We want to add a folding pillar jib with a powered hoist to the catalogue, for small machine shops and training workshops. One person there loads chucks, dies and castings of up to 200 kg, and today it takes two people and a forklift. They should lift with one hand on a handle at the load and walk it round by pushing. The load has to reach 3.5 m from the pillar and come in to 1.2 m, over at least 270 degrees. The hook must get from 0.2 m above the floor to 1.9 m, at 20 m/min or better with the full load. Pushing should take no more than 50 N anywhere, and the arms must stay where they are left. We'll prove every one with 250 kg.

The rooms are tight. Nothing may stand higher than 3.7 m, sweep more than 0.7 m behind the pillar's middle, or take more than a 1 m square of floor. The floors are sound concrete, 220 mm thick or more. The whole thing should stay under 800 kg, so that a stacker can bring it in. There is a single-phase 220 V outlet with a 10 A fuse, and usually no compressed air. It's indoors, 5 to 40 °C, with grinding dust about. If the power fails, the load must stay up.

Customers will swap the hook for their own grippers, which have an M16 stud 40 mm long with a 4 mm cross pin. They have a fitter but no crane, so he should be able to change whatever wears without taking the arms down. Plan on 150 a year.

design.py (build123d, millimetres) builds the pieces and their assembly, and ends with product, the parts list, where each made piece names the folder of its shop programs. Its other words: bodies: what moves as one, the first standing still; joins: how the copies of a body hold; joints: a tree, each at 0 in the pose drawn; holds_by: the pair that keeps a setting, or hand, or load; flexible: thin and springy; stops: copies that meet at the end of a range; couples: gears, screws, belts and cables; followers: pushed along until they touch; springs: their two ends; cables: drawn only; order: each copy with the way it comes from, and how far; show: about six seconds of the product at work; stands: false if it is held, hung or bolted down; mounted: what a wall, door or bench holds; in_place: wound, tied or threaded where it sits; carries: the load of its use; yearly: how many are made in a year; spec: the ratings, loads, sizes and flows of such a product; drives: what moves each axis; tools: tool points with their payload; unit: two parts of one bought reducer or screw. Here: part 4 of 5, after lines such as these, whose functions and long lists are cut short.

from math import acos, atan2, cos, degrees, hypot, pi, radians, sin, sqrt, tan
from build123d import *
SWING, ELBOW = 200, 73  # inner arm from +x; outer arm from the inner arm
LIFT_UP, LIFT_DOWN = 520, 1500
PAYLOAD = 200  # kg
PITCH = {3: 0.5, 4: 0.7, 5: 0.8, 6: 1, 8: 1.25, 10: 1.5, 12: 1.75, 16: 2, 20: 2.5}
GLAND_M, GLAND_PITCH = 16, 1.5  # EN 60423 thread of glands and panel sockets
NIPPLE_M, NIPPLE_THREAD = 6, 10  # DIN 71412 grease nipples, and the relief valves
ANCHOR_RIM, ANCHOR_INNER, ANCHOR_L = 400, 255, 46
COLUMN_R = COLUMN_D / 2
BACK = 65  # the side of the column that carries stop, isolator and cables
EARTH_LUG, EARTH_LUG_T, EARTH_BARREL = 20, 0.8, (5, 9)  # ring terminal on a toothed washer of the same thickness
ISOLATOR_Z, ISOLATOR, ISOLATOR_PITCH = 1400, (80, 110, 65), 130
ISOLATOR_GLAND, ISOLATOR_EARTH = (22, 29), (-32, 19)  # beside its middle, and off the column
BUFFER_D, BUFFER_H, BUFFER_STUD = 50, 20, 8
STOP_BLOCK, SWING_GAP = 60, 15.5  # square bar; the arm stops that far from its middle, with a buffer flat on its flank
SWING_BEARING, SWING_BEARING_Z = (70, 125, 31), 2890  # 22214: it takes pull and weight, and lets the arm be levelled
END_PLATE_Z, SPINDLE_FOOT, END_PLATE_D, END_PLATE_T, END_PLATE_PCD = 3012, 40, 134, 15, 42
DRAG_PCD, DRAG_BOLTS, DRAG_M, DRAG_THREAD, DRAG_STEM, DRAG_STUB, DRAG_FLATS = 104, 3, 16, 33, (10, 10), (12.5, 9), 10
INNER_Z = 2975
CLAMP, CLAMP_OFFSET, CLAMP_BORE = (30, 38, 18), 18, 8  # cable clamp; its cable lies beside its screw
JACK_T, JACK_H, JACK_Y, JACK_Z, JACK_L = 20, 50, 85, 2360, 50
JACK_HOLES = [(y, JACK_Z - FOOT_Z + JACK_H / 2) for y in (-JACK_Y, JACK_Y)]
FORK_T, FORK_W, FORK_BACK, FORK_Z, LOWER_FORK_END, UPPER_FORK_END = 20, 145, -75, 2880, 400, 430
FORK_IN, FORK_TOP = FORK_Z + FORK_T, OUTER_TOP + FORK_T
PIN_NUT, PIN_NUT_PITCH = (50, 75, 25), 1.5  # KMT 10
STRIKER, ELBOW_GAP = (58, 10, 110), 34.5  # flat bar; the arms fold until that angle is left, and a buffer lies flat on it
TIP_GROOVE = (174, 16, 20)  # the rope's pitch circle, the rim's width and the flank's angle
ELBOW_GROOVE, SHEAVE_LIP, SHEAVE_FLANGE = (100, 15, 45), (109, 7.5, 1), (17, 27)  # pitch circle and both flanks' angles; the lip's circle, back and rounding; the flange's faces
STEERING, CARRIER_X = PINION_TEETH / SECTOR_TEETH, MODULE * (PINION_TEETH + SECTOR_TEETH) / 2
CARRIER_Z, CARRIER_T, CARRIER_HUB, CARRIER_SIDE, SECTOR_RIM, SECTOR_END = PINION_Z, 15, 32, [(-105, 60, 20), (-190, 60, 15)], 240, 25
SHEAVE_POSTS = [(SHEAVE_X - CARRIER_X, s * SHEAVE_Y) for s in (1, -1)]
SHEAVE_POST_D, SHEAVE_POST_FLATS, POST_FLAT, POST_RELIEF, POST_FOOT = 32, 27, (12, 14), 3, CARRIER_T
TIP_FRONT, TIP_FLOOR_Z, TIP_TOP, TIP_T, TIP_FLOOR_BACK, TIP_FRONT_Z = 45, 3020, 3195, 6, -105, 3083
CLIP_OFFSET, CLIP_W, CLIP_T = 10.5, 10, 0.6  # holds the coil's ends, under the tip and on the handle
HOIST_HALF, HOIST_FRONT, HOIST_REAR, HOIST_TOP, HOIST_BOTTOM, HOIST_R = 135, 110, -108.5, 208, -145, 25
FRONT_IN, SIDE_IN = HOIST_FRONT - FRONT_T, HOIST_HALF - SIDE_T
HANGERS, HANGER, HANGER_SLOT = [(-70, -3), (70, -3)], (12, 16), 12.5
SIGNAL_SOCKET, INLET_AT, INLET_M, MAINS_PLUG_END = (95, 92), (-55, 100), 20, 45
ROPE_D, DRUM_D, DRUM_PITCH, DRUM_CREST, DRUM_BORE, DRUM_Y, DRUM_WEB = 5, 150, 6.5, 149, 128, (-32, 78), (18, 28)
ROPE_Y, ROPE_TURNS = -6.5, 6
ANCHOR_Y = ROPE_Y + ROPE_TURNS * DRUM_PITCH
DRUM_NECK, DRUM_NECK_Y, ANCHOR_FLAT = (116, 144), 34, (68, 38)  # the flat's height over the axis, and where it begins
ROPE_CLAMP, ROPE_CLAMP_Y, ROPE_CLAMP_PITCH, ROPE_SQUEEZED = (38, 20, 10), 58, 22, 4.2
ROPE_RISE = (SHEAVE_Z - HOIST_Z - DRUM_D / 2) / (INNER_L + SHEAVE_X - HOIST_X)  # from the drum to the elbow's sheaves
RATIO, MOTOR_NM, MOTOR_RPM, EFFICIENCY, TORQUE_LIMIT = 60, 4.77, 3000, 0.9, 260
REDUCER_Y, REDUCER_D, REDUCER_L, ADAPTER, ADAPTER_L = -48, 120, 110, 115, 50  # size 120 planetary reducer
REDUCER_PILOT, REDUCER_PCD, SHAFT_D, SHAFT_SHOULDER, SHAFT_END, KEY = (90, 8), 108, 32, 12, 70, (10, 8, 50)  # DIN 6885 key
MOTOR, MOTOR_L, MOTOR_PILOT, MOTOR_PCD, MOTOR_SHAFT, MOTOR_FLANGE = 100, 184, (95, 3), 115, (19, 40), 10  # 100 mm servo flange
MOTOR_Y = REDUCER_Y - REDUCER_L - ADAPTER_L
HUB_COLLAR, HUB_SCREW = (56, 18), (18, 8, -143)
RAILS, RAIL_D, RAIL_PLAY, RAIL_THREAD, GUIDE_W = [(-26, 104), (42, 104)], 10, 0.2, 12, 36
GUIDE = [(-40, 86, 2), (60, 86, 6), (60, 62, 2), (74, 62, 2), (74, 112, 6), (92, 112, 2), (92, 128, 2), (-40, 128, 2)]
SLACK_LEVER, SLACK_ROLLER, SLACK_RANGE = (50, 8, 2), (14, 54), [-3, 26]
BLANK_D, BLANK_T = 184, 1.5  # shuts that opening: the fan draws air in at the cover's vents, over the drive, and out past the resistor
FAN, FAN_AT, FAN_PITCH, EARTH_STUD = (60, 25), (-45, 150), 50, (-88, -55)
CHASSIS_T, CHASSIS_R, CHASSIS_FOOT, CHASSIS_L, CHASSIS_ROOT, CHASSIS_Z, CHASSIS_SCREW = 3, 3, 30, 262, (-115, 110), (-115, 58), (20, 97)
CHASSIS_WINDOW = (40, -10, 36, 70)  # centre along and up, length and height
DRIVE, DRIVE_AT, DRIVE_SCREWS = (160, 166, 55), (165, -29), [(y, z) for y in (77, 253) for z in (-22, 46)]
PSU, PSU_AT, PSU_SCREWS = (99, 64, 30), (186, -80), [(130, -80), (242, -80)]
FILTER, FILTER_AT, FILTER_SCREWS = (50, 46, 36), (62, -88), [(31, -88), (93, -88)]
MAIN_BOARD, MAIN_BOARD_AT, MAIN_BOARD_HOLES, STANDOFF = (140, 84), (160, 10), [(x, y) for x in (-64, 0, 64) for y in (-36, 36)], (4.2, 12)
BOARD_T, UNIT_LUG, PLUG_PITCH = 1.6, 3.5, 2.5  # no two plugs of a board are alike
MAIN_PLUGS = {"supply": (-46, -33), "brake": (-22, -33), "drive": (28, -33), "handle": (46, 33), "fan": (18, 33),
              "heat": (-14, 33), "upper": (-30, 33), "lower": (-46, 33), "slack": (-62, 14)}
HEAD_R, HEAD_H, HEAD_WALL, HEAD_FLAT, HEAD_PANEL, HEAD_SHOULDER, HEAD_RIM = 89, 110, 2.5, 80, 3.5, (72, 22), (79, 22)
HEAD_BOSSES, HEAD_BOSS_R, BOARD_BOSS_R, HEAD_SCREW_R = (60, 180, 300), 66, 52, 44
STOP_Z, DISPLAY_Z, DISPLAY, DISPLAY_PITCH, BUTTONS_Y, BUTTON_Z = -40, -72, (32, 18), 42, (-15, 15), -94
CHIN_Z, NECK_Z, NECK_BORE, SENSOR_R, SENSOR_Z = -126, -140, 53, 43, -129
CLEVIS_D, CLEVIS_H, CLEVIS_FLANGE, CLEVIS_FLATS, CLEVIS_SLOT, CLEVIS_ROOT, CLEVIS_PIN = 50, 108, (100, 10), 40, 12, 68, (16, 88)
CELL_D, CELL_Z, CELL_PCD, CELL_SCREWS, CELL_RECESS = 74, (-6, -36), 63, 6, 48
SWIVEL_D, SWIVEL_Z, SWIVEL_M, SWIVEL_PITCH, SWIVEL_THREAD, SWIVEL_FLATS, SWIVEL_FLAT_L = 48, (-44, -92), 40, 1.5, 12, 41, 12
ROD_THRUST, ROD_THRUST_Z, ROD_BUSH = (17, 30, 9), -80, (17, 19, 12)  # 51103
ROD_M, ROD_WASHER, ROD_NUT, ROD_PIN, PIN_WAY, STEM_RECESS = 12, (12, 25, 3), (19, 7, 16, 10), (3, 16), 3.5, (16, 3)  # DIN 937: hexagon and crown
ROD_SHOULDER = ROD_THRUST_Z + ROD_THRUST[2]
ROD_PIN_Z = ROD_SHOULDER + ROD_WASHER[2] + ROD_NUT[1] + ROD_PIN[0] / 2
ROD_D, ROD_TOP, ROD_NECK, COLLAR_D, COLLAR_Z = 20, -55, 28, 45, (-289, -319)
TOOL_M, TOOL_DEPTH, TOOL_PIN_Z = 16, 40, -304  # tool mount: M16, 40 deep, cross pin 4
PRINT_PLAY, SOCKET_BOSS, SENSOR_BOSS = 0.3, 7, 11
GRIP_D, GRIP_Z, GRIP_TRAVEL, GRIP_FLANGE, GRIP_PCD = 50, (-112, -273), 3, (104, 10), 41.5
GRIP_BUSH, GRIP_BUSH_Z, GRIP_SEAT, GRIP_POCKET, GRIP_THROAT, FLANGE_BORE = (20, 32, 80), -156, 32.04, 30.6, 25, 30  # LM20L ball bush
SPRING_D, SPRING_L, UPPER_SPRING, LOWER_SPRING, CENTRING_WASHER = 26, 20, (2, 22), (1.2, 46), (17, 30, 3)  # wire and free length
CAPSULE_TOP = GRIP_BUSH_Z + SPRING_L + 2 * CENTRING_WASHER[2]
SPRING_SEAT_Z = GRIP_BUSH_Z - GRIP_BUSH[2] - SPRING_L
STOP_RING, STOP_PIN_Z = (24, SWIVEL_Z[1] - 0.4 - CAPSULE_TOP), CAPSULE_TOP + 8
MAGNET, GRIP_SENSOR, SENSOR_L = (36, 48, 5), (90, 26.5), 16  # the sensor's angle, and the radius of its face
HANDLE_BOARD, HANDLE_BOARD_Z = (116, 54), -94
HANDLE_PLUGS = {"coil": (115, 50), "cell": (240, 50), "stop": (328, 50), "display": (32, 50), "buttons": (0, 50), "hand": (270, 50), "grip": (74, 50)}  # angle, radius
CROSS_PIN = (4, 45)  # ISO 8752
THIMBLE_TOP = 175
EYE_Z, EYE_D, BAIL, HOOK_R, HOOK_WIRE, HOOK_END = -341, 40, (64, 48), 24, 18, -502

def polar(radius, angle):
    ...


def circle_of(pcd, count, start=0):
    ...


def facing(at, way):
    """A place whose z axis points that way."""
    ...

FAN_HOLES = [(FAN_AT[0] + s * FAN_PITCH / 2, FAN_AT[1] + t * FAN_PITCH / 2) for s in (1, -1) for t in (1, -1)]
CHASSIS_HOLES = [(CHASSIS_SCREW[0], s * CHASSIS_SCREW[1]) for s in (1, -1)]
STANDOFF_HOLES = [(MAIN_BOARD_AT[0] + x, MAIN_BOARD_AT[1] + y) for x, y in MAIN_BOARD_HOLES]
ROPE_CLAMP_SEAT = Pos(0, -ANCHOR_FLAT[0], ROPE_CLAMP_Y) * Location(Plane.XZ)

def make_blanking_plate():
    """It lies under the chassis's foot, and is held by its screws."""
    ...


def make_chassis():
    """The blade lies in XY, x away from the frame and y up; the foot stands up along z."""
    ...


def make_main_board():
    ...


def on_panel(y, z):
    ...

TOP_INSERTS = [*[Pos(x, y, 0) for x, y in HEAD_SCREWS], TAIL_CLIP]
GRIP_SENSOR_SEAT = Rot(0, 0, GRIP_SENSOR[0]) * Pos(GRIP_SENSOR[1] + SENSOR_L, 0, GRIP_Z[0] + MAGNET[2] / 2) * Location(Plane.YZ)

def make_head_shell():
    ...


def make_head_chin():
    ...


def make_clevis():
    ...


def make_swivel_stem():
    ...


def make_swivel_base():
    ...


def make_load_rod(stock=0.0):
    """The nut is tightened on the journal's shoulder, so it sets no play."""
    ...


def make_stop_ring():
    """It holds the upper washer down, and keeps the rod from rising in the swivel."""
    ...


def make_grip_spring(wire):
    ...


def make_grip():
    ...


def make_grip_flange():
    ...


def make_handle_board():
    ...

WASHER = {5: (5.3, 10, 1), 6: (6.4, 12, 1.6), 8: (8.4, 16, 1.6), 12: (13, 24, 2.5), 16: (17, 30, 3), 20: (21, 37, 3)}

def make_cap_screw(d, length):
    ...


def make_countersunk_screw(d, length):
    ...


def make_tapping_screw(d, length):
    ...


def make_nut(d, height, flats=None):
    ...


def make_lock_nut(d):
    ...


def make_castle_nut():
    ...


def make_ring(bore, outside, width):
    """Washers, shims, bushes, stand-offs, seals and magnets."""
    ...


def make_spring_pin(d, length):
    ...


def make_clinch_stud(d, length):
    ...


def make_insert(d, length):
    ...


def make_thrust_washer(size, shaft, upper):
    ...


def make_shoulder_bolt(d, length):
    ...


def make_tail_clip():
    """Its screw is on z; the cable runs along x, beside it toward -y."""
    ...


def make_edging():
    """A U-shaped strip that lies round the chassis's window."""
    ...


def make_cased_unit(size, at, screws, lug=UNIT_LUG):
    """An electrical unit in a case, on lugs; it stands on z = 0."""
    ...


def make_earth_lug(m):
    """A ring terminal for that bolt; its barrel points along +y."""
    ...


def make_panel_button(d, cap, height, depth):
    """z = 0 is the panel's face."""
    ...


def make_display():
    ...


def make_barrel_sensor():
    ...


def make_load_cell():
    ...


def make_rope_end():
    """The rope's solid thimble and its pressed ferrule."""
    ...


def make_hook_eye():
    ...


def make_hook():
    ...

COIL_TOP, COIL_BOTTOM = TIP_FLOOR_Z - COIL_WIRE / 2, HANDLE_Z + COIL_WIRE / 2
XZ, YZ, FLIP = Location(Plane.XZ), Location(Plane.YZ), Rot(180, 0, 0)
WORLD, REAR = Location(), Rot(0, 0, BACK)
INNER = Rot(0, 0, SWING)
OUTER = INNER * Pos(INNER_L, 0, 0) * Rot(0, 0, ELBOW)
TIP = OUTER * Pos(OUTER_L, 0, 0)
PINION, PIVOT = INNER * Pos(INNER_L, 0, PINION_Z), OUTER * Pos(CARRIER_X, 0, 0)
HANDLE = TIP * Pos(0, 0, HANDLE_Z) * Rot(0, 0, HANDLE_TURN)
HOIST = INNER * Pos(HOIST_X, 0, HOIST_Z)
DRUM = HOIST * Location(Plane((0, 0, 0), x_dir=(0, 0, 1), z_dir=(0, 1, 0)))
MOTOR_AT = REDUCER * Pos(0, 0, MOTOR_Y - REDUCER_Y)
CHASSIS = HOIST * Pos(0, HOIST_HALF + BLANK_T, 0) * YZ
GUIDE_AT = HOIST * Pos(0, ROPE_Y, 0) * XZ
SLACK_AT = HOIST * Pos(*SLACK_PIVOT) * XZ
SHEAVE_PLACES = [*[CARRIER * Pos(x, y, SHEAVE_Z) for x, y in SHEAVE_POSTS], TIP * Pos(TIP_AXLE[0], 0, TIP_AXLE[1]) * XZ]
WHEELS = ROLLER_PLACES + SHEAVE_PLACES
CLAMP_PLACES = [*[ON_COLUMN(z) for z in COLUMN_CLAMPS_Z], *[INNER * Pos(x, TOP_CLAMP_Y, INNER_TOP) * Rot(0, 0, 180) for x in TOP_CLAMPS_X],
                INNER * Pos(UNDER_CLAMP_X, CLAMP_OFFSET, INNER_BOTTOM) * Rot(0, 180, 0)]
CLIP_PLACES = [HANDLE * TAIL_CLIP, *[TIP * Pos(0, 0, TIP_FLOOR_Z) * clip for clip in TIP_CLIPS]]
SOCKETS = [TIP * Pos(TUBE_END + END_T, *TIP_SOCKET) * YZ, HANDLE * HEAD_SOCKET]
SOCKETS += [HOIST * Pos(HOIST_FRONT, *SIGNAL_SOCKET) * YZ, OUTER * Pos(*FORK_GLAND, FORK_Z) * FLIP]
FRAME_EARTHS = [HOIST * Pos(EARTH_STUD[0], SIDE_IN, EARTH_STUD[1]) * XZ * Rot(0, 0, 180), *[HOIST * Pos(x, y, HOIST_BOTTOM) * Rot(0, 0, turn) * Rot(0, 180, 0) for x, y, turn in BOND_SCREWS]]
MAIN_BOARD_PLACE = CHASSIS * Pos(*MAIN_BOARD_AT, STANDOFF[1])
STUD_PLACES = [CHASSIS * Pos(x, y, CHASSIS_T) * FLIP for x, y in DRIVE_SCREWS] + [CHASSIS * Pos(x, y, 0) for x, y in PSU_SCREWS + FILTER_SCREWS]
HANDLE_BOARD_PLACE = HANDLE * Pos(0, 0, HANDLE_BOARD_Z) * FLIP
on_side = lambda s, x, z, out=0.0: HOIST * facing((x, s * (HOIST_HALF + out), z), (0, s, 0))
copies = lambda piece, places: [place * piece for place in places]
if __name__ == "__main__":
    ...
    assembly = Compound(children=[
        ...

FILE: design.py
        *copies(make_cap_screw(4, 30), [on_side(1, x, z, FAN[1]) for x, z in FAN_HOLES]),  # Fan screw
        *copies(make_ring(*WASHER[6][:2], EARTH_LUG_T), FRAME_EARTHS),  # Frame earth washer
        *copies(make_earth_lug(6), [e * Pos(0, 0, EARTH_LUG_T) for e in FRAME_EARTHS]),  # Frame earth lug
        *copies(make_cap_screw(6, 8), [e * Pos(0, 0, 2 * EARTH_LUG_T) for e in FRAME_EARTHS]),  # Frame earth screw
        HOIST * Pos(0, HOIST_HALF + BLANK_T, 0) * XZ * make_blanking_plate(),  # Blanking plate-1
        CHASSIS * make_chassis(),  # Chassis-1
        *copies(make_cap_screw(6, 12), [on_side(1, x, z, BLANK_T + CHASSIS_T) for x, z in CHASSIS_HOLES]),  # Chassis screw
        CHASSIS * Pos(*DRIVE_AT, 0) * Rot(0, 180, 0) * make_cased_unit(DRIVE, DRIVE_AT, DRIVE_SCREWS),  # Servo drive-1
        CHASSIS * Pos(*PSU_AT, CHASSIS_T) * make_cased_unit(PSU, PSU_AT, PSU_SCREWS),  # Power supply-1
        CHASSIS * Pos(*FILTER_AT, CHASSIS_T) * make_cased_unit(FILTER, FILTER_AT, FILTER_SCREWS),  # Mains filter-1
        *copies(make_clinch_stud(4, 12), STUD_PLACES),  # Unit stud
        *copies(make_lock_nut(4), [s * Pos(0, 0, CHASSIS_T + UNIT_LUG) for s in STUD_PLACES]),  # Unit nut
        *copies(make_ring(3, *STANDOFF), [CHASSIS * Pos(x, y, 0) for x, y in STANDOFF_HOLES]),  # Standoff
        CHASSIS * Pos(*CHASSIS_WINDOW[:2], 0) * make_edging(),  # Window edging-1
        MAIN_BOARD_PLACE * make_main_board(),  # Main board-1
        *copies(make_cap_screw(3, 6), [MAIN_BOARD_PLACE * Pos(x, y, BOARD_T) for x, y in MAIN_BOARD_HOLES] + [HANDLE_BOARD_PLACE * Pos(*polar(BOARD_BOSS_R, a), BOARD_T) for a in HEAD_BOSSES]),  # Board screw
        # handle
        HANDLE * make_clevis(),  # Clevis-1
        HANDLE * make_rope_end(),  # Rope end-1
        HANDLE * Pos(0, -CLEVIS_FLATS / 2, CLEVIS_PIN[1]) * XZ * make_shoulder_bolt(CLEVIS_PIN[0], CLEVIS_FLATS),  # Shoulder bolt-1
        HANDLE * facing((0, CLEVIS_FLATS / 2, CLEVIS_PIN[1]), (0, 1, 0)) * make_ring(*WASHER[12]),  # Shoulder washer-1
        HANDLE * facing((0, CLEVIS_FLATS / 2 + WASHER[12][2], CLEVIS_PIN[1]), (0, 1, 0)) * make_lock_nut(12),  # Shoulder nut-1
        HANDLE * make_load_cell(),  # Load cell-1
        *copies(make_cap_screw(6, 30), [HANDLE * Pos(x, y, CLEVIS_FLANGE[1]) for x, y in circle_of(CELL_PCD, CELL_SCREWS, 30)]),  # Cell screw
        HANDLE * make_head_shell(),  # Head shell-1
        *copies(make_cap_screw(4, 16), [HANDLE * place * Pos(0, 0, CLEVIS_FLANGE[1]) for place in TOP_INSERTS[:3]]),  # Head screw
        *copies(make_cap_screw(4, 12), [HANDLE * Pos(*polar(HEAD_BOSS_R, a), -HEAD_H - 5) * FLIP for a in HEAD_BOSSES]),  # Chin screw
        *copies(make_tail_clip(), CLIP_PLACES),  # Tail clip
        *copies(make_cap_screw(4, 8), [c * Pos(0, 0, CLIP_T) for c in CLIP_PLACES]),  # Tail clip screw
        *copies(make_insert(3, 6), [HANDLE * Pos(*polar(BOARD_BOSS_R, a), HANDLE_BOARD_Z) * FLIP for a in HEAD_BOSSES]),  # Board insert
        *copies(make_insert(4, 8), [HANDLE * Pos(*polar(HEAD_BOSS_R, a), -HEAD_H) * FLIP for a in HEAD_BOSSES] + [HANDLE * place for place in TOP_INSERTS]),  # Head insert
        HANDLE * on_panel(0, STOP_Z) * make_panel_button(16, 30, 20, 30),  # Stop button-1
        *copies(make_panel_button(12, 11, 5, 14), [HANDLE * on_panel(y, BUTTON_Z) for y in BUTTONS_Y]),  # Menu button
        HANDLE * on_panel(0, STOP_Z) * Pos(0, 0, -HEAD_PANEL) * FLIP * make_nut(16, 3, 19),  # Stop button nut-1
        *copies(make_nut(12, 3, 14), [HANDLE * on_panel(y, BUTTON_Z) * Pos(0, 0, -HEAD_PANEL) * FLIP for y in BUTTONS_Y]),  # Menu button nut
        SOCKETS[1] * Pos(0, 0, -SOCKET_BOSS) * FLIP * make_nut(GLAND_M, 3, 19),  # Socket nut-1
        HANDLE * on_panel(0, DISPLAY_Z) * make_display(),  # Display-1
        *copies(make_tapping_screw(2.9, 9.5), [HANDLE * on_panel(s * DISPLAY_PITCH / 2, DISPLAY_Z) * Pos(0, 0, 2) for s in (1, -1)]),  # Display screw
        HANDLE_BOARD_PLACE * make_handle_board(),  # Handle board-1
        HANDLE * make_head_chin(),  # Head chin-1
        HANDLE * Pos(SENSOR_R, 0, SENSOR_Z) * FLIP * make_barrel_sensor(),  # Hand sensor-1
        HANDLE * GRIP_SENSOR_SEAT * make_barrel_sensor(),  # Grip sensor-1
        *copies(make_nut(8, 3, 11), [HANDLE * Pos(SENSOR_R, 0, SENSOR_Z + SENSOR_BOSS), HANDLE * GRIP_SENSOR_SEAT * Pos(0, 0, -SENSOR_BOSS) * FLIP]),  # Sensor nut
        HANDLE * make_swivel_stem(),  # Swivel stem-1
        HANDLE * make_swivel_base(),  # Swivel base-1
        HANDLE * Pos(0, 0, SWIVEL_Z[1]) * make_ring(*ROD_BUSH),  # Swivel bush-1
        HANDLE * Pos(0, 0, ROD_THRUST_Z) * make_thrust_washer(ROD_THRUST, False, False),  # Swivel bearing outer-1
        HANDLE * Pos(0, 0, ROD_THRUST_Z) * make_thrust_washer(ROD_THRUST, True, True),  # Swivel bearing inner-1
        HANDLE * Pos(0, 0, ROD_SHOULDER) * make_ring(*ROD_WASHER),  # Rod washer-1
        HANDLE * Pos(0, 0, ROD_SHOULDER + ROD_WASHER[2]) * make_castle_nut(),  # Rod nut-1
        HANDLE * Pos(-ROD_PIN[1] / 2, 0, ROD_PIN_Z) * YZ * make_spring_pin(*ROD_PIN),  # Rod pin-1

        HANDLE * make_load_rod(),  # Load rod-1
        HANDLE * Pos(0, 0, CAPSULE_TOP) * make_stop_ring(),  # Stop ring-1
        *copies(make_spring_pin(*CROSS_PIN), [HANDLE * Pos(-CROSS_PIN[1] / 2, 0, z) * YZ for z in (STOP_PIN_Z, TOOL_PIN_Z)]),  # Cross pin
        HANDLE * Pos(0, 0, SPRING_SEAT_Z) * make_grip_spring(LOWER_SPRING[0]),  # Lower spring-1
        HANDLE * Pos(0, 0, GRIP_BUSH_Z + CENTRING_WASHER[2]) * make_grip_spring(UPPER_SPRING[0]),  # Upper spring-1
        *copies(make_ring(*CENTRING_WASHER), [HANDLE * Pos(0, 0, z) for z in (GRIP_BUSH_Z, CAPSULE_TOP - CENTRING_WASHER[2])]),  # Centring washer
        HANDLE * make_grip(),  # Grip-1
        HANDLE * Pos(0, 0, GRIP_BUSH_Z - GRIP_BUSH[2]) * make_ring(*GRIP_BUSH),  # Grip bearing-1
        HANDLE * Pos(0, 0, GRIP_Z[0]) * make_ring(*MAGNET),  # Ring magnet-1
        HANDLE * Pos(0, 0, GRIP_Z[1]) * make_grip_flange(),  # Grip flange-1
        *copies(make_countersunk_screw(4, 16), [HANDLE * Pos(x, y, GRIP_Z[1] - GRIP_FLANGE[1] + 0.12) * FLIP for x, y in circle_of(GRIP_PCD, 3)]),  # Flange screw
        HANDLE * make_hook_eye(),  # Hook eye-1
        HANDLE * make_hook(),  # Hook-1
    ])


# ================================================================ the product
def at(frame, x=0.0, y=0.0, z=0.0):
    return [round(v, 3) for v in (frame * Pos(x, y, z)).position]


def way(frame, x=0.0, y=0.0, z=0.0):
    return [round(v, 6) for v in ((frame * Pos(x, y, z)).position - frame.position).normalized()]


def each(name, *numbers):
    """each("Pin", 3) is Pin-1 to Pin-3; each("Pin", 2, 3) is Pin-2 to Pin-3."""
    return [f"{name}-{k}" for k in range(numbers[0] if len(numbers) > 1 else 1, numbers[-1] + 1)]


def made(name, material, finish, **more):
    return {name: {"folder": name.lower().replace(" ", "_"), "material": material, "finish": finish, **more}}


def unit(name, finish, material, grams, *threads):
    return {"bought": name, "finish": finish, "material": material, "grams": grams, **({"threads": list(threads)} if threads else {})}


def thread(male, d, start, end, pitch=None):
    place = lambda v: [0, 0, v] if isinstance(v, (int, float)) else list(v)
    return {"male": male, "d": d, "pitch": pitch or PITCH[d], "from": place(start), "to": place(end)}


def tapped_through(d, thickness, places):
    return [thread(False, d, (x, y, thickness), (x, y, 0)) for x, y in places]


def put(names, frame=WORLD, towards=(0, 0, 1), travel=60):
    return {"put": [names] if isinstance(names, str) else list(names), "from": way(frame, *towards), "travel": travel}


def move_in(names, *moves):
    """Straight moves (x, z) in the hoist's frame, from the place outward."""
    return {"put": names, "path": [at(INNER, x, 0, z) for x, z in moves]}


def onto_front(names):
    """Down through the hoist's open top, behind the lifting bar, and forward."""
    return move_in(names, (-145, 0), (0, 150))


def group(name, *steps):
    return {"group": name, "steps": list(steps)}


def first(*names):
    return {"put": list(names)}


def cable(d, finish, *corners):
    """A cable through corners (body, point[, bend radius]): straight runs, joined by bends."""
    points, through = [Vector(c[1]) for c in corners], []
    legs = [b - a for a, b in zip(points, points[1:])]
    through.append((corners[0][0], points[0], legs[0]))
    for k in range(1, len(legs)):
        before, after = legs[k - 1], legs[k]
        radius = corners[k][2] if len(corners[k]) > 2 else 3.6 * d
        room = min((points[k] - through[-1][1]).length, after.length * (0.5 if k + 1 < len(legs) else 1))
        reach = min(radius * tan(radians(before.get_angle(after)) / 2), room)
        for place, heading in ((points[k] - before.normalized() * reach, before), (points[k] + after.normalized() * reach, after)):
            if (place - through[-1][1]).length > 1:
                through.append((corners[k][0], place, heading))
    if (points[-1] - through[-1][1]).length > 1:
        through.append((corners[-1][0], points[-1], legs[-1]))
    return {"d": d, "finish": finish, "through": [[body, [round(v, 2) for v in place], [round(v, 4) for v in heading.normalized()]] for body, place, heading in through]}


def on(body, frame, *corners):
    return [(body, at(frame, *c[:3]), *c[3:]) for c in corners]


def wire_rope():
    """From its clamp round the neck, six times round the groove, out through the nose, over the sheaves and down to the thimble."""
    r, elbow_r, tip_r, neck_r = DRUM_D / 2, ELBOW_GROOVE[0] / 2, TIP_GROOVE[0] / 2, (DRUM_NECK[1] + ROPE_D) / 2
    spot = lambda body, frame, point, heading: [body, at(frame, *point), way(frame, *heading)]
    lead = ROPE_CLAMP_Y - ANCHOR_Y
    run = [spot("inner arm", DRUM * ROPE_CLAMP_SEAT, (x, 0, ROPE_SQUEEZED / 2), (1, 0, 0)) for x in (-20, 18)]
    run += [spot("inner arm", DRUM, (*polar(neck_r, a - 60), ROPE_CLAMP_Y - lead * a / 360), (*polar(2 * pi * neck_r, a + 30), -lead)) for a in range(0, 360, 45)]
    run += [spot("inner arm", DRUM, (*polar(r, a), ANCHOR_Y - DRUM_PITCH * a / 360), (*polar(2 * pi * r, a + 90), -DRUM_PITCH)) for a in range(-45, 360 * ROPE_TURNS + 1, 45)]
    run.append(spot("inner arm", HOIST, (GUIDE[3][0], ROPE_Y, r + GUIDE[3][0] * ROPE_RISE), (1, 0, ROPE_RISE)))
    sheave = SHEAVE_PLACES[0]
    nose, tip = ((sheave.inverse() * place).position for place in (HOIST * Pos(HOIST_FRONT, ROPE_Y, r + HOIST_FRONT * ROPE_RISE), SHEAVE_PLACES[2] * Pos(0, tip_r, 0)))
    entry, leave = (degrees(atan2(v.Y, v.X) + s * acos(elbow_r / hypot(v.X, v.Y))) % 360 for v, s in ((nose, 1), (tip, -1)))
    touch = Vector(*polar(elbow_r, entry), 0)
    run.append(spot("inner arm", sheave, nose + (touch - nose).normalized() * 60, touch - nose))
    run += [spot("carrier", sheave, (*polar(elbow_r, a), 0), (*polar(1, a + 90), 0)) for a in (entry, (entry + leave) / 2, leave)]
    run += [spot("outer arm", SHEAVE_PLACES[2], (*polar(tip_r, a), 0), (*polar(1, a - 90), 0)) for a in (90, 45, 0)]
    return {"d": ROPE_D, "finish": "stainless steel", "through": run + [spot("outer arm", TIP, (0, 0, TIP_FLOOR_Z), (0, 0, -1)), spot("handle", HANDLE, (0, 0, THIMBLE_TOP), (0, 0, -1))]}


def to_main(name, *corners, pin=(0, 0)):
    """The last corners of a lead, on the chassis, that ends in a plug of the main board; pin counts pitches from the plug's middle."""
    x, y = (a + b + k * PLUG_PITCH for a, b, k in zip(MAIN_BOARD_AT, MAIN_PLUGS[name], pin))
    top, high = STANDOFF[1] + BOARD_T, corners[-1][2]
    return on("inner arm", CHASSIS, *corners, (x, y, high), (x, y, top))


def to_handle(name, *corners):
    """A lead that comes round the rim of the handle board and up into its plug."""
    angle, radius = HANDLE_PLUGS[name]
    under = HANDLE_BOARD_Z - BOARD_T
    return on("handle", HANDLE, *corners, (*polar(radius, angle), corners[-1][2]), (*polar(radius, angle), under))


def in_hoist(*corners):
    return on("inner arm", HOIST, *corners)


def on_chassis(*corners):
    return on("inner arm", CHASSIS, *corners)


def through_way(centre, x, z):
    """The corners of a lead that passes a grommet of the control side, from inside, that far beside its middle."""
    return in_hoist(*[(centre[0] + x, y, centre[1] + z) for y in (SIDE_IN - 22, HOIST_HALF + 22)])


S235, S355, C45, ALU = "mild steel S235", "structural steel S355", "steel C45", "aluminium 6061-T6"
BLACK, BLUE, ZINC, LEAD, EARTH = "#1d1f28 paint", "#1750c8 plastic", "zinc steel", "black rubber", "green and yellow plastic"
X, Y, Z, XN, YN, ZN = (1, 0, 0), (0, 1, 0), (0, 0, 1), (-1, 0, 0), (0, -1, 0), (0, 0, -1)
MOTOR_NAME = "AC servo motor 220 V 1.5 kW 3000 rpm, 100 mm flange, with 24 V 8 N m spring brake and multi-turn absolute encoder"
REDUCER_NAME = "planetary reducer size 120, 60:1, 310 N m, 930 N m in an emergency stop"
HOOK_NAME = "forged swivel safety hook 1000 kg with M16 shank eye, bright plated"
SLACK_NAME = "rotary lever limit switch 24 V 1 A with positive opening, sprung 50 mm roller lever"
MM_PER_DEGREE = pi * DRUM_D / 360
DRUM_RANGE = [round(-LIFT_UP / MM_PER_DEGREE, 1), round(LIFT_DOWN / MM_PER_DEGREE, 1)]

# The arms turn until a buffer meets the column's block, or a striker.
SWING_RANGE = [BACK + SWING_GAP - SWING, BACK + 360 - SWING_GAP - SWING]
ELBOW_RANGE = [ELBOW_GAP - 180 - ELBOW, 180 - ELBOW_GAP - ELBOW]

WHEEL_BODIES = ["near roller", "far roller", "left sheave", "right sheave", "tip sheave"]
WHEEL_COPIES = [*each("Roller", 2), *each("Sheave", 2), "Tip sheave-1"]
WHEELS_ON = ["inner arm", "inner arm", "carrier", "carrier", "outer arm"]
WHEEL_RINGS = [(f"{kind} bearing inner-{n + 1}", f"{kind} bearing outer-{n + 1}") for kind, count in (("Roller", 4), ("Ball", 6)) for n in range(count)]
WHEEL_OUTERS = [[WHEEL_RINGS[2 * k + n][1] for n in (0, 1)] for k in range(len(WHEELS))]
CABLE_X = COLUMN_R + CLAMP[2] / 2
GLANDS_AT, EARTH_AT = [(COLUMN_R + off, beside) for beside, off in (ISOLATOR_GLAND, ISOLATOR_EARTH)]
PAIR = ((1, "red plastic"), (-1, "black plastic"))  # two leads side by side


def wheel(k):
    """A roller or sheave takes its two bearings, with a shim between them."""
    spacers = [put(f"{name}-{2 * k + n}", towards=side) for n, side in ((1, ZN), (2, Z)) for name in ("Axle shim", "Roller spacer")] if k < 2 else []
    return group(WHEEL_BODIES[k], first(WHEEL_COPIES[k]), put(WHEEL_RINGS[2 * k], WHEELS[k], ZN), put(f"Shim-{k + 1}", WHEELS[k]), put(WHEEL_RINGS[2 * k + 1], WHEELS[k]), *spacers)


def drag_brake(k):
    return [group(f"drag ring {k}", first(f"Pressure ring-{k}"), put(f"Friction lining-{k}", towards=ZN)), put(f"@drag ring {k}", travel=120),
            put(each("Disc springs", (k - 1) * DRAG_BOLTS + 1, k * DRAG_BOLTS), travel=80)]


def clamp(k):
    return [put(f"Cable clamp-{k}", CLAMP_PLACES[k - 1]), put(f"Clamp screw-{k}", CLAMP_PLACES[k - 1])]


product = {
    "name": "Pillar-mounted folding jib with servo rope hoist",
    "yearly": 150,
    "stands": False,
    "mounted": ["Floor plate-1", *each("Anchor stud", 12)],
    "pieces": {
        **{k: v for name in ("Floor plate", "Gusset", "Stop lug", "Flange rib", "Packer", "Brace packer", "Root plate", "Striker", "Haunch side", "Haunch floor", "Tube end", "Tip cheek", "Tip front", "Tip floor",
                             "Hoist front", "Motor side", "Control side", "Hoist floor", "Tie bar", "Cover bracket") for k, v in made(name, S235, BLACK).items()},
        **{k: v for name in ("Column", "Column cap", "Stop block", "Spindle", "Swing hub", "Inner tube", "Hoist stub", "Hoist flange", "Post", "Brace plate", "Post foot",
                             "Carriage plate", "Carriage web", "Carriage tube", "Elbow hub", "Lower fork", "Outer tube") for k, v in made(name, S355, BLACK).items()},
        **made("Upper fork", S355, BLACK, threads=tapped_through(DRAG_M, FORK_T, circle_of(DRAG_PCD, DRAG_BOLTS, 60))),
        **made("Sheave carrier", S355, "blackened steel", threads=tapped_through(16, CARRIER_T, SHEAVE_POSTS)), **made("Carrier spindle", "alloy steel 42CrMo4", ZINC),
        **made("Steering pinion", S355, "blackened steel"), **made("Pinion stay", S355, BLACK), **made("Pivot housing", S355, ZINC), **made("Rope keeper", S235, ZINC),
        **made("Drag bolt", C45, ZINC, threads=[thread(True, DRAG_M, 0, DRAG_THREAD)]),
        **made("Jack bar", S355, BLACK, threads=tapped_through(16, JACK_T, JACK_HOLES)),
        **made("End plate", S235, ZINC, threads=tapped_through(DRAG_M, END_PLATE_T, circle_of(DRAG_PCD, DRAG_BOLTS))),
        **{k: v for name in ("Bearing spacer", "Pressure ring", "Keeper", "End washer", "Rope clamp", "Guard tube", "Roller spacer", "Tip spacer") for k, v in made(name, S235, ZINC).items()},
        **made("Hub lid", ALU, BLACK), **made("Friction lining", "phenolic laminate", "#6b4a2b plastic"),
        **made("Roller", C45, ZINC), **made("Roller axle", "alloy steel 42CrMo4", ZINC), **made("Tip axle", "alloy steel 42CrMo4", ZINC), **made("Seal sleeve", C45, "blackened steel"),
        **made("Elbow pin", "alloy steel 42CrMo4", "blackened steel"),
        **made("Sheave post", "alloy steel 42CrMo4", ZINC, threads=[thread(True, 16, -POST_RELIEF, -POST_FOOT)]),
        **made("Sheave", "PA6", "#c9cf8e plastic"), **made("Tip sheave", "PA6", "#c9cf8e plastic"), **made("Tip guide", "PA6", "#a9ad98 plastic"), **made("Nose", "PA6", BLUE),
        **made("Guard", "steel DC01", BLACK), **made("Hoist cover", "ABS V0", BLUE), **made("Chassis", "aluminium 5052-H32", "aluminium"),
        **made("Blanking plate", "galvanised steel DX51D", ZINC), **made("Limit vane", "galvanised steel DX51D", ZINC), **made("Baffle", "acetal (POM)", "white plastic"),
        **made("Reducer housing", ALU, "aluminium"), **made("Drive disc", C45, "blackened steel"), **made("Drum", C45, "blackened steel"),
        **made("Guide rail", "stainless steel 304", "stainless steel"), **made("Rope guide", "acetal (POM)", "white plastic"), **made("Follower pin", "phosphor bronze", "bronze"),
        **made("Main board", "FR4", "green"), **made("Handle board", "FR4", "green"),
        **made("Head shell", "PA12", "#1750c8 paint"), **made("Head chin", "PA12", "#10245c paint"), **made("Clevis", C45, "blackened steel"),
        **made("Swivel stem", C45, ZINC, threads=[thread(True, SWIVEL_M, SWIVEL_Z[0] - 3, SWIVEL_Z[0] - SWIVEL_THREAD, SWIVEL_PITCH)]),
        **made("Swivel base", C45, ZINC, threads=[thread(False, SWIVEL_M, SWIVEL_Z[0], SWIVEL_Z[0] - SWIVEL_THREAD - 2, SWIVEL_PITCH)]),
        **made("Load rod", "case-hardening steel 16MnCr5", "chrome"), **made("Stop ring", S235, ZINC),
        **made("Grip", ALU, "#17181c paint"), **made("Grip flange", ALU, "#17181c paint"), **made("Lower spring", "spring steel", "steel"), **made("Upper spring", "spring steel", "steel"),
        **{name: {"bought": size} for name, size in {
            "Anchor washer": "ISO7089 M20", "Anchor nut": "ISO4032 M20", "Isolator screw": "ISO4762 M5x12", "Earth bolt": "ISO4017 M8x12",
            "Drag nut": "ISO4035 M16", "Baffle screw": "ISO4762 M5x25", "Centring washer": "ISO7089 M16", "End plate screw": "ISO4762 M8x30", "Lid screw": "ISO4762 M8x40",
            "Ball bearing inner": "BEARING 6204", "Ball bearing outer": "BEARING 6204", "Large washer": "ISO7089 M16", "Axle nut": "ISO7040 M16", "Jack nut": "ISO4035 M16",
            "Pivot screw": "ISO10642 M8x20", "Pillar screw": "ISO4762 M6x70", "Pinion screw": "ISO4762 M6x20", "Stay bolt": "ISO4017 M8x16", "Vane screw": "ISO7380 M4x10",
            "Keeper bolt": "ISO4017 M8x20", "Guard stud": "ROD M8x190", "Guard nut": "ISO4032 M8",
            "Tip guide screw": "ISO7380 M5x16", "Clamp screw": "ISO4762 M5x25", "Mount bolt": "ISO4017 M12x30",
            "Nose screw": "ISO4762 M5x25", "Cover screw": "ISO7380 M4x8", "Housing screw": "ISO4762 M6x20", "Hub screw": "ISO4762 M6x20", "Reducer screw": "ISO4762 M8x25",
            "Motor screw": "ISO4762 M8x25", "Drum screw": "ISO4762 M10x20", "Shaft screw": "ISO4762 M12x30", "Rope clamp screw": "ISO4762 M6x20", "Rail screw": "ISO4762 M5x16",
            "Rail shim": "ISO7089 M5", "Rail washer": "ISO7089 M5", "Target screw": "ISO4017 M6x25", "Target nut": "ISO4032 M6",
            "Sensor screw": "ISO4762 M3x25", "Switch screw": "ISO4762 M4x30", "Resistor screw": "ISO4762 M4x12",
            "Fan screw": "ISO4762 M4x30", "Frame earth screw": "ISO4762 M6x8", "Chassis screw": "ISO4762 M6x12", "Unit stud": "STUD M4x12", "Unit nut": "ISO10511 M4", "Standoff": "STANDOFF M3x12",
            "Board screw": "ISO4762 M3x6", "Shoulder washer": "ISO7089 M12", "Shoulder nut": "ISO7040 M12", "Cell screw": "ISO4762 M6x30", "Head screw": "ISO4762 M4x16",
            "Chin screw": "ISO4762 M4x12", "Tail clip screw": "ISO4762 M4x8",
            "Board insert": "INSERT M3x6", "Head insert": "INSERT M4x8", "Display screw": "TAPPING 2.9x9.5", "Flange screw": "ISO10642 M4x16"}.items()},
        **{name: {"bought": size, "finish": "blackened steel"} for name, size in {
            "Carriage bolt": "ISO4017 M16x100", "Jack screw": "ISO4017 M16x50", "Guard screw": "ISO7380 M4x10"}.items()},
        "Anchor stud": unit("chemical anchor stud M20", ZINC, C45, 110, thread(True, 20, 0, -ANCHOR_L)),
        "Mount washer": unit("heavy washer DIN 7349 M12", ZINC, S235, 27),
        "Cross pin": unit("slotted spring pin ISO 8752 4x45", "blackened steel", "spring steel", 2.7),  # 4.5 across until it is driven in
        "Rod pin": unit("slotted spring pin ISO 8752 3x16", "blackened steel", "spring steel", 0.55),
        "Rod washer": unit("washer ISO 8738 12", ZINC, S235, 9),
        "Disc springs": unit("stack of 5 disc springs DIN 2093 20x10.2x0.8, 6.75 free", "blackened steel", "spring steel", 7),
        "Circlip": unit("circlip DIN 471 30x1.5", "blackened steel", "spring steel", 3.5),
        "Pillar": unit("spacer sleeve 6.4x12x40", ZINC, S235, 25),
        "Pillar spacer": unit("spacer sleeve 6.4x12x10", ZINC, S235, 6),
        "Pinion bush": unit("wrapped PTFE-lined plain bush 20x23x20", "bronze", "phosphor bronze", 16),
        "Carrier bush": unit("wrapped PTFE-lined plain bush 30x34x40", "bronze", "phosphor bronze", 62),
        "Isolator": unit("lockable isolator switch 230 V 20 A with 10 A fuse, in a case", "grey plastic", "ABS V0", 350),
        "Earth washer": unit("toothed lock washer DIN 6798 A M8", ZINC, "spring steel", 0.9),
        "Frame earth washer": unit("toothed lock washer DIN 6798 A M6", ZINC, "spring steel", 0.5),
        "Earth lug": unit("ring terminal lug DIN 46234 8-6", "tin", "copper", 3),
        "Frame earth lug": unit("ring terminal lug DIN 46234 6-6", "tin", "copper", 2.6),
        "Swing seal": unit("lip seal DIN 3760 90x125x12", LEAD, "rubber NBR", 95),
        "Web seal": unit("lip seal DIN 3760 78x100x10", LEAD, "rubber NBR", 48),
        "Elbow seal": unit("lip seal DIN 3760 60x80x8", LEAD, "rubber NBR", 28),
        "Swing bearing inner": unit("spherical roller bearing 22214", "steel", "bearing steel 100Cr6", 500),
        "Swing bearing outer": unit("spherical roller bearing 22214", "steel", "bearing steel 100Cr6", 1050),
        "Elbow bearing inner": unit("taper roller bearing 32010", "steel", "bearing steel 100Cr6", 250),
        "Elbow bearing outer": unit("taper roller bearing 32010", "steel", "bearing steel 100Cr6", 120),
        "Roller bearing inner": unit("cylindrical roller bearing NJ 204 C3", "steel", "bearing steel 100Cr6", 30),
        "Roller bearing outer": unit("cylindrical roller bearing NJ 204 C3", "steel", "bearing steel 100Cr6", 80),
        "Swivel bearing inner": unit("thrust ball bearing 51103", "steel", "bearing steel 100Cr6", 9),
        "Swivel bearing outer": unit("thrust ball bearing 51103", "steel", "bearing steel 100Cr6", 16),
        "Swivel bush": unit("wrapped plain bush 17x19x12", "bronze", "phosphor bronze", 6),
        "Grip bearing": unit("linear ball bearing LM20L 20x32x80, without seals", "steel", "bearing steel 100Cr6", 180),
        "Shim": unit("spacer washer 20x28x3", "steel", C45, 7),
        "Axle shim": unit("shim washer DIN 988 20x28x0.5", "steel", "steel DC01", 1.2),
        "Guard shim": unit("shim washer DIN 988 8x14x0.5", "steel", "steel DC01", 0.4),
        "Elbow nut": unit("slotted lock nut KMT 10, M50x1.5", "blackened steel", C45, 450, thread(False, PIN_NUT[0], 0, PIN_NUT[2], PIN_NUT_PITCH)),
        "Nut cap": unit("push-on cap for a 75 mm nut", "black plastic", "LDPE", 40),
        "Rod nut": unit("castle nut DIN 937 M12", ZINC, C45, 12, thread(False, ROD_M, 0, ROD_NUT[3])),
        "Grease nipple": unit("grease nipple DIN 71412 M6", ZINC, S235, 3, thread(True, NIPPLE_M, 0, -5.5)),
        "Relief valve": unit("grease relief valve M6, opens at 0.2 bar", ZINC, S235, 3, thread(True, NIPPLE_M, 0, -5.5)),
        "Buffer": unit("polyurethane buffer 50x20 with M8 stud", "#8f7f22 plastic", "TPU", 60, thread(True, 8, 0, -BUFFER_STUD)),
        "Cable clamp": unit("cable clip for 8 mm cable", "black plastic", "PA6-GF30", 20),
        "Tail clip": unit("one-hole cable clip for 8 mm cable", ZINC, "steel DC01", 1.6),
        "Window edging": unit("edge grommet strip for 3 mm sheet", "black plastic", "PA6", 2),
        "Gland": unit("cable gland M16x1.5", "black plastic", "PA6", 8, thread(True, GLAND_M, 0, -8, GLAND_PITCH)),
        "Mains inlet": unit("panel connector 250 V 16 A, two poles and leading earth, keyed", "black plastic", "PA6", 15, thread(True, INLET_M, 0, -10, GLAND_PITCH), thread(True, 22, 4, 16, 1)),
        "Mains plug": unit("cable connector 250 V 16 A, two poles and leading earth, keyed, with cord grip", "black plastic", "PA6", 25, thread(False, 22, 6, 16, 1)),
        "Grommet": unit("rubber grommet 28 mm", LEAD, "rubber EPDM", 4),
        "Socket": unit("panel socket M12, 8 pins, keyed", "nickel", "brass C360", 18, thread(True, GLAND_M, 0, -12, GLAND_PITCH), thread(True, 12, 4, 13, 1)),
        **{name: unit("plug M12, 8 pins, keyed", "black plastic", "TPU", 15, thread(False, 12, 5, 13, 1)) for name in ("Tip plug", "Signal plug")},
        "Handle plug": unit("angled plug M12, 8 pins, keyed", "black plastic", "TPU", 17, thread(False, 12, 5, 13, 1)),
        "Coiled cable": {**unit("coiled PUR cable 8 x 0.34 mm2, 8 mm, 27 turns", LEAD, "TPU", 850), "flexible": True},
        "Reducer case": unit(REDUCER_NAME, "#2c2e33 paint", C45, 6500, *[thread(False, 8, (x, y, 0), (x, y, -16)) for x, y in circle_of(REDUCER_PCD, 4, 45)],
                             *[thread(False, 8, (x, y, MOTOR_Y - REDUCER_Y), (x, y, MOTOR_Y - REDUCER_Y + 18)) for x, y in circle_of(MOTOR_PCD, 4, 45)]),
        "Reducer shaft": unit(REDUCER_NAME, "steel", "alloy steel 42CrMo4", 950, thread(False, 12, SHAFT_END, SHAFT_END - 28)),
        "Reducer input": unit(REDUCER_NAME, "steel", "alloy steel 42CrMo4", 330, thread(False, 6, (HUB_SCREW[0], -1, HUB_SCREW[2]), (HUB_SCREW[0], -20, HUB_SCREW[2]))),
        "Motor case": unit(MOTOR_NAME, "black paint", ALU, 4300),
        "Motor rotor": unit(MOTOR_NAME, "steel", C45, 1800),
        "Key": unit("parallel key DIN 6885 A 10x8x50", "steel", C45, 30),
        "Limit sensor": unit("inductive proximity sensor 24 V, normally closed, 18 mm block, 4 mm range", "#e0a020 plastic", "PBT-GF30", 45),
        "Slack switch": unit(SLACK_NAME, "black plastic", "PBT-GF30", 55),
        "Slack lever": unit(SLACK_NAME, "steel", "stainless steel 304", 25),
        "Braking resistor": unit("braking resistor 50 ohm 200 W with thermistor", "aluminium", ALU, 380),
        "Fan": unit("fan 60x60x25 24 V 2 W", "black plastic", "PBT-GF30", 60),
        "Filter mat": unit("filter mat 166x94x5, self-extinguishing open-cell polyurethane foam with adhesive rim", "black plastic", "TPU", 2.5),
        "Servo drive": unit("servo drive 220 V 1.5 kW, 11.6 A, 32 A peak, with two-channel safe stop SS1, brake output and over-travel inputs", "#33363c plastic", "PC-ABS V0", 1500),
        "Power supply": unit("switching power supply 220 V to 24 V 2.2 A", "aluminium", "aluminium 5052-H32", 230),
        "Mains filter": unit("mains filter 250 V 10 A", "nickel", "steel DC01", 200),
        "Rope end": unit("solid thimble and ferrule, pressed on 5 mm 19x7 wire rope, 16 kN", "stainless steel", "stainless steel 304", 150),
        "Shoulder bolt": unit("shoulder bolt ISO 7379 16x40 M12", "steel", "alloy steel 42CrMo4", 110, thread(True, 12, -CLEVIS_FLATS, -CLEVIS_FLATS - 18)),
        "Hanger screw": unit("shoulder screw ISO 7379 12x16 M10", "blackened steel", "alloy steel 42CrMo4", 40, thread(True, 10, -HANGER[1], -HANGER[1] - 16)),
        "Load cell": unit("spoke load cell 10 kN", "stainless steel", "stainless steel 420", 600, thread(False, 16, CELL_Z[1], CELL_Z[0] - 1),
                          *[thread(False, 6, (x, y, CELL_Z[0]), (x, y, CELL_Z[1] + 1)) for x, y in circle_of(CELL_PCD, CELL_SCREWS, 30)]),
        "Stop button": unit("latching stop button 16 mm, two normally closed contacts, 24 V 3 A", "red plastic", "PA6", 20, thread(True, 16, 0, -11, 1)),
        "Menu button": unit("push button 12 mm 24 V", "black plastic", "PA6", 5, thread(True, 12, 0, -11, 1)),
        **{name: unit(f"panel nut M{d}x{pitch}", "nickel", "brass C360", grams, thread(False, d, 0, 3, pitch))
           for name, d, pitch, grams in (("Stop button nut", 16, 1, 2.5), ("Menu button nut", 12, 1, 1.3), ("Socket nut", GLAND_M, GLAND_PITCH, 2.5), ("Sensor nut", 8, 1, 1.3))},
        "Display": unit("OLED panel display 5 V 0.1 W", "black plastic", "PC", 10),
        "Hand sensor": unit("reflex light sensor M8 24 V", "nickel", "brass C360", 8, thread(True, 8, 0, -SENSOR_L, 1)),
        "Grip sensor": unit("linear Hall sensor M8 5 V, 13 mV/mT", "nickel", "brass C360", 8, thread(True, 8, 0, -SENSOR_L, 1)),
        "Ring magnet": unit("NdFeB ring magnet 48x36x5, magnetised along its axis", "nickel", "sintered steel", 30),
        "Hook eye": unit(HOOK_NAME, "chrome", "alloy steel 42CrMo4", 150, thread(True, TOOL_M, COLLAR_Z[1], COLLAR_Z[1] + TOOL_DEPTH)),
        "Hook": unit(HOOK_NAME, "chrome", "alloy steel 42CrMo4", 500),
    },
    "bodies": {
        "column": ["Floor plate-1"],
        "inner arm": [
            *[f"{n}-1" for n in ("Swing hub", "Swing seal", "Web seal", "Swing bearing outer", "Hub lid", "Inner tube", "Hoist stub", "Hoist flange", "Flange rib", "Post", "Stop lug", "Post foot", "Jack bar",
                                 "Carriage web", "Elbow hub", "Signal plug", "Hoist front", "Motor side", "Control side", "Hoist floor", "Nose", "Guard", "Mains inlet", "Mains plug",
                                 "Reducer housing", "Baffle", "Reducer case", "Motor case", "Slack switch", "Braking resistor", "Fan", "Blanking plate", "Chassis", "Servo drive",
                                 "Power supply", "Mains filter", "Main board", "Window edging", "Steering pinion", "Pinion bush", "Pinion stay")],
            "Socket-3", *each("Large washer", 7, 8), *each("Cable clamp", 3, 5), *each("Clamp screw", 3, 5),
            *[c for name, count in {
                "Lid screw": 4, "Grease nipple": 2, "Brace packer": 2, "Brace plate": 2, "Buffer": 4, "Carriage plate": 2, "Carriage tube": 2, "Roller spacer": 4, "Roller axle": 2, "Roller bearing inner": 4,
                "Shim": 2, "Axle shim": 4, "Large washer": 2, "Axle nut": 2, "Jack nut": 2, "Carriage bolt": 2, "Jack screw": 2, "Elbow bearing outer": 2, "Elbow seal": 2, "Tie bar": 3, "Cover bracket": 8, "Hanger screw": 2, "Mount washer": 4,
                "Mount bolt": 4, "Nose screw": 3, "Guard screw": 6, "Hoist cover": 2, "Filter mat": 2, "Cover screw": 8, "Grommet": 3, "Housing screw": 6, "Baffle screw": 2, "Reducer screw": 4, "Motor screw": 4,
                "Guide rail": 2, "Rail screw": 4, "Limit sensor": 2, "Sensor screw": 4, "Switch screw": 2, "Resistor screw": 2, "Fan screw": 4, "Chassis screw": 2,
                "Frame earth washer": 3, "Frame earth lug": 3, "Frame earth screw": 3, "Relief valve": 3, "Pinion screw": 4, "Stay bolt": 2,
                "Rail shim": 2, "Rail washer": 4, "Unit stud": 8, "Unit nut": 8, "Standoff": 6, "Board screw": 6}.items() for c in each(name, count)]],
        "outer arm": [
            *[f"{n}-1" for n in ("Seal sleeve", "Elbow pin", "Elbow nut", "Nut cap", "Keeper", "Pivot housing", "Lower fork", "Upper fork", "Root plate", "Outer tube", "Haunch floor", "Tube end", "Tip front", "Tip floor",
                                 "Tip axle", "Guard tube", "Guard stud", "Tip guide", "Gland", "Socket", "Tip plug", "Coiled cable")],
            "Friction lining-2", "Pressure ring-2", *each("Disc springs", 4, 6), *each("Pivot screw", 4), *each("Drag bolt", 4, 6), *each("Drag nut", 4, 6), "Socket-4", "Signal plug-2",
            *each("Tail clip", 2, 3), *each("Tail clip screw", 2, 3), *each("Ball bearing inner", 5, 6), "Shim-5", *each("Axle shim", 5, 6), "Large washer-5", "Axle nut-5",
            *[c for name in ("Elbow bearing inner", "Keeper bolt", "Carrier bush", "Striker", "Haunch side", "Packer", "Tip cheek", "Tip spacer", "Guard shim", "Guard nut", "Tip guide screw") for c in each(name, 2)]],
        "carrier": ["Sheave carrier-1", "Carrier spindle-1", "Circlip-1", *each("Sheave post", 2), *each("Ball bearing inner", 4), *each("Shim", 3, 4), *each("Shim", 6, 7),
                    *[f"{name}-{k}" for name in ("Large washer", "Axle nut") for k in (3, 4, 6)], *[c for name in ("Rope keeper", "Pillar", "Pillar spacer", "Pillar screw") for c in each(name, 2)]],
        "slack lever": ["Slack lever-1"],
        **{body: [WHEEL_COPIES[k], *WHEEL_OUTERS[k]] for k, body in enumerate(WHEEL_BODIES)},
        "rotor": ["Motor rotor-1", "Reducer input-1", "Hub screw-1"],
        "drum": ["Drum-1", "Reducer shaft-1", "Key-1", "Drive disc-1", "End washer-1", "Shaft screw-1", "Rope clamp-1", *each("Drum screw", 4), *each("Rope clamp screw", 2)],
        "rope guide": ["Rope guide-1", "Follower pin-1", "Target screw-1", "Target nut-1", "Limit vane-1", *each("Vane screw", 2)],
        "handle": [
            *[f"{n}-1" for n in ("Clevis", "Rope end", "Shoulder bolt", "Shoulder washer", "Shoulder nut", "Load cell", "Head shell", "Stop button", "Display", "Handle board", "Head chin",
                                 "Hand sensor", "Grip sensor", "Swivel stem", "Swivel base", "Swivel bush", "Swivel bearing outer", "Handle plug", "Stop button nut", "Socket nut",
                                 "Tail clip", "Tail clip screw")],
            "Socket-2", *each("Cell screw", 6), *each("Head screw", 3), *each("Chin screw", 3), *each("Board insert", 3), *each("Head insert", 7), *each("Menu button", 2),
            *each("Menu button nut", 2), *each("Sensor nut", 2), *each("Display screw", 2), *each("Board screw", 7, 9)],
        "load rod": ["Load rod-1", "Swivel bearing inner-1", "Rod washer-1", "Rod nut-1", "Rod pin-1", "Stop ring-1", "Hook eye-1", "Hook-1", *each("Cross pin", 2), "Lower spring-1", "Upper spring-1"],
        "grip": ["Grip-1", "Grip bearing-1", "Ring magnet-1", "Grip flange-1", *each("Flange screw", 3)],
        "lower washer": ["Centring washer-1"],
        "upper washer": ["Centring washer-2"],
    },
    # All welds are MAG fillets. Screws and threads with no lock nut or toothed washer get medium threadlocker, but for those in plastic; stem, swivel and sheave posts get the strong grade.
    "joins": [
        *[[a, b, "weld"] for a, others in {
            "Floor plate-1": ["Column-1", *each("Gusset", 4)], "Column-1": [*each("Gusset", 4), "Column cap-1", "Stop block-1"], "Column cap-1": ["Spindle-1"],
            "Inner tube-1": ["Swing hub-1", "Elbow hub-1", "Post-1", *each("Brace packer", 2)], "Hoist stub-1": ["Swing hub-1", "Hoist flange-1"], "Hoist flange-1": ["Flange rib-1"],
            "Post-1": ["Stop lug-1", "Post foot-1", *each("Brace plate", 2)], "Brace plate-1": ["Brace packer-1", "Post foot-1"], "Brace plate-2": ["Brace packer-2", "Post foot-1"],
            "Post foot-1": ["Jack bar-1"], **{name: each("Carriage plate", 2) for name in ("Carriage web-1", *each("Carriage tube", 2))},
            "Root plate-1": ["Lower fork-1", "Upper fork-1", "Outer tube-1", *each("Haunch side", 2), *each("Striker", 2)],
            "Lower fork-1": each("Haunch side", 2) + each("Striker", 2), "Haunch floor-1": each("Haunch side", 2),
            "Outer tube-1": ["Upper fork-1", "Tube end-1", *each("Haunch side", 2), *each("Packer", 2)],
            "Tip cheek-1": ["Packer-1", "Tube end-1", "Tip front-1", "Tip floor-1"], "Tip cheek-2": ["Packer-2", "Tube end-1", "Tip front-1", "Tip floor-1"],
            "Hoist front-1": ["Motor side-1", "Control side-1"], "Hoist floor-1": ["Hoist front-1", "Motor side-1", "Control side-1"],
            "Control side-1": each("Cover bracket", 4) + each("Tie bar", 3),
            "Motor side-1": each("Cover bracket", 5, 8) + each("Tie bar", 3)}.items() for b in others],
        *[[a, b, "press"] for a, others in {
            "Swing hub-1": ["Swing seal-1", "Web seal-1", "Swing bearing outer-1"], "Elbow hub-1": [*each("Elbow bearing outer", 2), *each("Elbow seal", 2)], "Steering pinion-1": ["Pinion bush-1"],
            **dict(zip(WHEEL_COPIES, WHEEL_OUTERS)), "Chassis-1": [*each("Unit stud", 8), *each("Standoff", 6)],
            "Rope guide-1": ["Follower pin-1"], "Head shell-1": [*each("Board insert", 3), *each("Head insert", 7)], "Swivel base-1": ["Swivel bush-1"],
            "Load rod-1": [*each("Cross pin", 2), "Rod pin-1"], "Pivot housing-1": each("Carrier bush", 2), "Elbow nut-1": ["Nut cap-1"]}.items() for b in others],
        *[[f"Friction lining-{k}", f"Pressure ring-{k}", "glue"] for k in (1, 2)], ["Ring magnet-1", "Grip-1", "glue"], *[[f"Filter mat-{k}", f"Hoist cover-{k}", "glue"] for k in (1, 2)], ["Grip bearing-1", "Grip-1", "glue"],
        ["Grommet-1", "Motor side-1", "snap"], ["Grommet-2", "Control side-1", "snap"], ["Grommet-3", "Control side-1", "snap"], ["Window edging-1", "Chassis-1", "snap"],
        ["Circlip-1", "Carrier spindle-1", "snap"],
        ["Reducer input-1", "Motor rotor-1", "clamp"], ["Coiled cable-1", "Tail clip-2", "clamp"], ["Hook-1", "Hook eye-1", "linked"],
    ],

    "joints": [
        # The drag brakes hold both arms where they are left, the elbow also against the rope at 1.25 times the load (21 N m).
        # Square to the outer arm, 17 N at the handle folds it when empty, and at most 27 N when loaded.
        {"name": "swing", "type": "hinge", "on": "column", "moves": "inner arm", "at": [0, 0, SWING_BEARING_Z], "axis": Z, "range": SWING_RANGE, "holds_by": ["Friction lining-1", "Swing hub-1"]},
        {"name": "elbow", "type": "hinge", "on": "inner arm", "moves": "outer arm", "at": at(OUTER, z=INNER_Z), "axis": Z, "range": ELBOW_RANGE, "holds_by": ["Friction lining-2", "Elbow hub-1"]},
        {"name": "carrier", "type": "hinge", "on": "outer arm", "moves": "carrier", "at": at(PIVOT, z=FORK_TOP), "axis": Z, "range": [round(a * STEERING, 2) for a in ELBOW_RANGE]},
        {"name": "drum", "type": "hinge", "on": "inner arm", "moves": "drum", "at": at(DRUM), "axis": way(DRUM, *Z), "range": DRUM_RANGE},
        {"name": "rotor", "type": "hinge", "on": "inner arm", "moves": "rotor", "at": at(MOTOR_AT), "axis": way(DRUM, *Z)},
        {"name": "rope guide", "type": "slide", "on": "inner arm", "moves": "rope guide", "at": at(GUIDE_AT, *RAILS[0]), "axis": way(DRUM, *Z), "range": [round(a * DRUM_PITCH / 360, 2) for a in DRUM_RANGE]},
        {"name": "slack lever", "type": "hinge", "on": "inner arm", "moves": "slack lever", "at": at(SLACK_AT), "axis": way(SLACK_AT, *ZN), "range": SLACK_RANGE, "holds_by": "load"},
        {"name": "lift", "type": "cord", "on": "outer arm", "moves": "handle", "at": at(TIP, z=TIP_FLOOR_Z), "axis": ZN, "range": [-LIFT_UP, LIFT_DOWN]},
        {"name": "swivel", "type": "hinge", "on": "handle", "moves": "load rod", "at": at(HANDLE, z=ROD_THRUST_Z), "axis": Z},
        {"name": "grip", "type": "slide", "on": "load rod", "moves": "grip", "at": at(HANDLE, z=GRIP_BUSH_Z), "axis": Z, "range": [-GRIP_TRAVEL, GRIP_TRAVEL]},
        {"name": "lower washer", "type": "slide", "on": "load rod", "moves": "lower washer", "at": at(HANDLE, z=GRIP_BUSH_Z), "axis": Z, "range": [0, GRIP_TRAVEL]},
        {"name": "upper washer", "type": "slide", "on": "load rod", "moves": "upper washer", "at": at(HANDLE, z=CAPSULE_TOP), "axis": Z, "range": [-GRIP_TRAVEL, 0]},
        *[{"name": body, "type": "hinge", "on": WHEELS_ON[k], "moves": body, "at": at(WHEELS[k]), "axis": way(WHEELS[k], *Z)} for k, body in enumerate(WHEEL_BODIES)],
    ],
    "stops": [
        {"joint": "swing", "at": SWING_RANGE[0], "between": ["Buffer-2", "Stop block-1"]}, {"joint": "swing", "at": SWING_RANGE[1], "between": ["Buffer-1", "Stop block-1"]},
        {"joint": "elbow", "at": ELBOW_RANGE[0], "between": ["Buffer-4", "Striker-2"]}, {"joint": "elbow", "at": ELBOW_RANGE[1], "between": ["Buffer-3", "Striker-1"]},
        *[{"joint": "grip", "at": s * GRIP_TRAVEL, "between": ["Grip-1", "Cross pin-1"]} for s in (1, -1)],
        {"joint": "lower washer", "at": 0, "between": ["Centring washer-1", "Load rod-1"]}, {"joint": "upper washer", "at": 0, "between": ["Centring washer-2", "Stop ring-1"]},
    ],
    "followers": [
        {"joint": "lower washer", "between": ["Centring washer-1", "Grip bearing-1"], "toward": -1},
        {"joint": "upper washer", "between": ["Centring washer-2", "Grip-1"], "toward": 1},
    ],
    "couples": [
        {"follows": "carrier", "drive": "elbow", "ratio": STEERING, "between": ["Sheave carrier-1", "Steering pinion-1"]},
        {"follows": "rotor", "drive": "drum", "ratio": RATIO, "between": ["Reducer input-1", "Reducer shaft-1"], "unit": True},
        {"follows": "lift", "drive": "drum", "ratio": round(MM_PER_DEGREE, 4), "drum": "Drum-1"},
        {"follows": "rope guide", "drive": "drum", "ratio": DRUM_PITCH / 360, "between": ["Follower pin-1", "Drum-1"], "left": True},
    ],
    "springs": [
        {"copy": "Lower spring-1", "from": ["load rod", at(HANDLE, z=SPRING_SEAT_Z)], "to": ["grip", at(HANDLE, z=SPRING_SEAT_Z + SPRING_L)]},
        {"copy": "Upper spring-1", "from": ["lower washer", at(HANDLE, z=GRIP_BUSH_Z + CENTRING_WASHER[2])], "to": ["upper washer", at(HANDLE, z=CAPSULE_TOP - CENTRING_WASHER[2])]},
        {"copy": "Coiled cable-1", "from": ["outer arm", at(TIP, z=COIL_TOP)], "to": ["handle", at(TIP, z=COIL_BOTTOM)]},
    ],
    # The servo drive's current limit is locked at the motor's rated torque: 3.5 kN in the rope. A snag at full speed adds the rotor's momentum, and peaks at 6.2 kN.
    # Load cell, hook, tip axle (395 MPa), reducer (465 N m) and the carriage's toes are sized for that peak.
    "drives": [{"joint": "drum", "by": ["Motor case-1", "Motor rotor-1"], "rated": round(MOTOR_NM * RATIO * EFFICIENCY), "peak": TORQUE_LIMIT, "speed": MOTOR_RPM * 6 / RATIO, "brake": True}],
    "tools": [{"on": "Hook-1", "at": at(HANDLE, z=HOOK_END + HOOK_WIRE), "payload_kg": PAYLOAD}],
    "carries": [{"on": ["Hook-1"], "newtons": round(PAYLOAD * 9.81)}],
    # Rails: 220 V 10 A from the floor cable, through the isolator and its fuse, the mains plug and the filter, to the servo drive (motor 8.2 A) and the 24 V 2.2 A supply.
    # 24 V feeds the main board, which makes its own 5 V, and through it the brake (0.8 A), the fan (0.1 A), both limit sensors, the slack switch and the handle (0.1 A).
    # The drive feeds the motor, its encoder and the braking resistor; the resistor's thermistor goes to the main board.
    # The signal cable and the coil carry 24 V, RS-485 and two stop loops to the handle board, which reads load cell, grip sensor, hand sensor and buttons, and feeds the display.
    # One stop loop breaks 24 V and the other 0 V. Either drops one of the brake's two relays and starts the drive's safe stop, which keeps its torque for 0.3 s, until the brake holds.
    # The drive's own brake output feeds the first relay, and the main board switches the second; the drive stops if the main board falls silent.
    # The upper limit, and the lower limit in series with the slack switch, are wired through the main board to the drive's over-travel inputs.
    "cables": [
        wire_rope(),
        cable(CLAMP_BORE, LEAD, *on("column", WORLD, (1250, -300, 4), (860, -240, 4, 90), (620, -110, 4, 90), (600, 130, 4, 90), (830, 110, 4, 90), (820, -60, 4, 90), (900, 60, 13, 60), (760, 230, 4, 200), (520, 520, 4, 100)),
              *on("column", REAR, (560, CLAMP_OFFSET + 30, 25, 100), (CABLE_X, CLAMP_OFFSET, 40, 90), (CABLE_X, CLAMP_OFFSET, 1100, 200), (*GLANDS_AT, 1250, 200), (*GLANDS_AT, ISOLATOR_Z - ISOLATOR[1] / 2))),
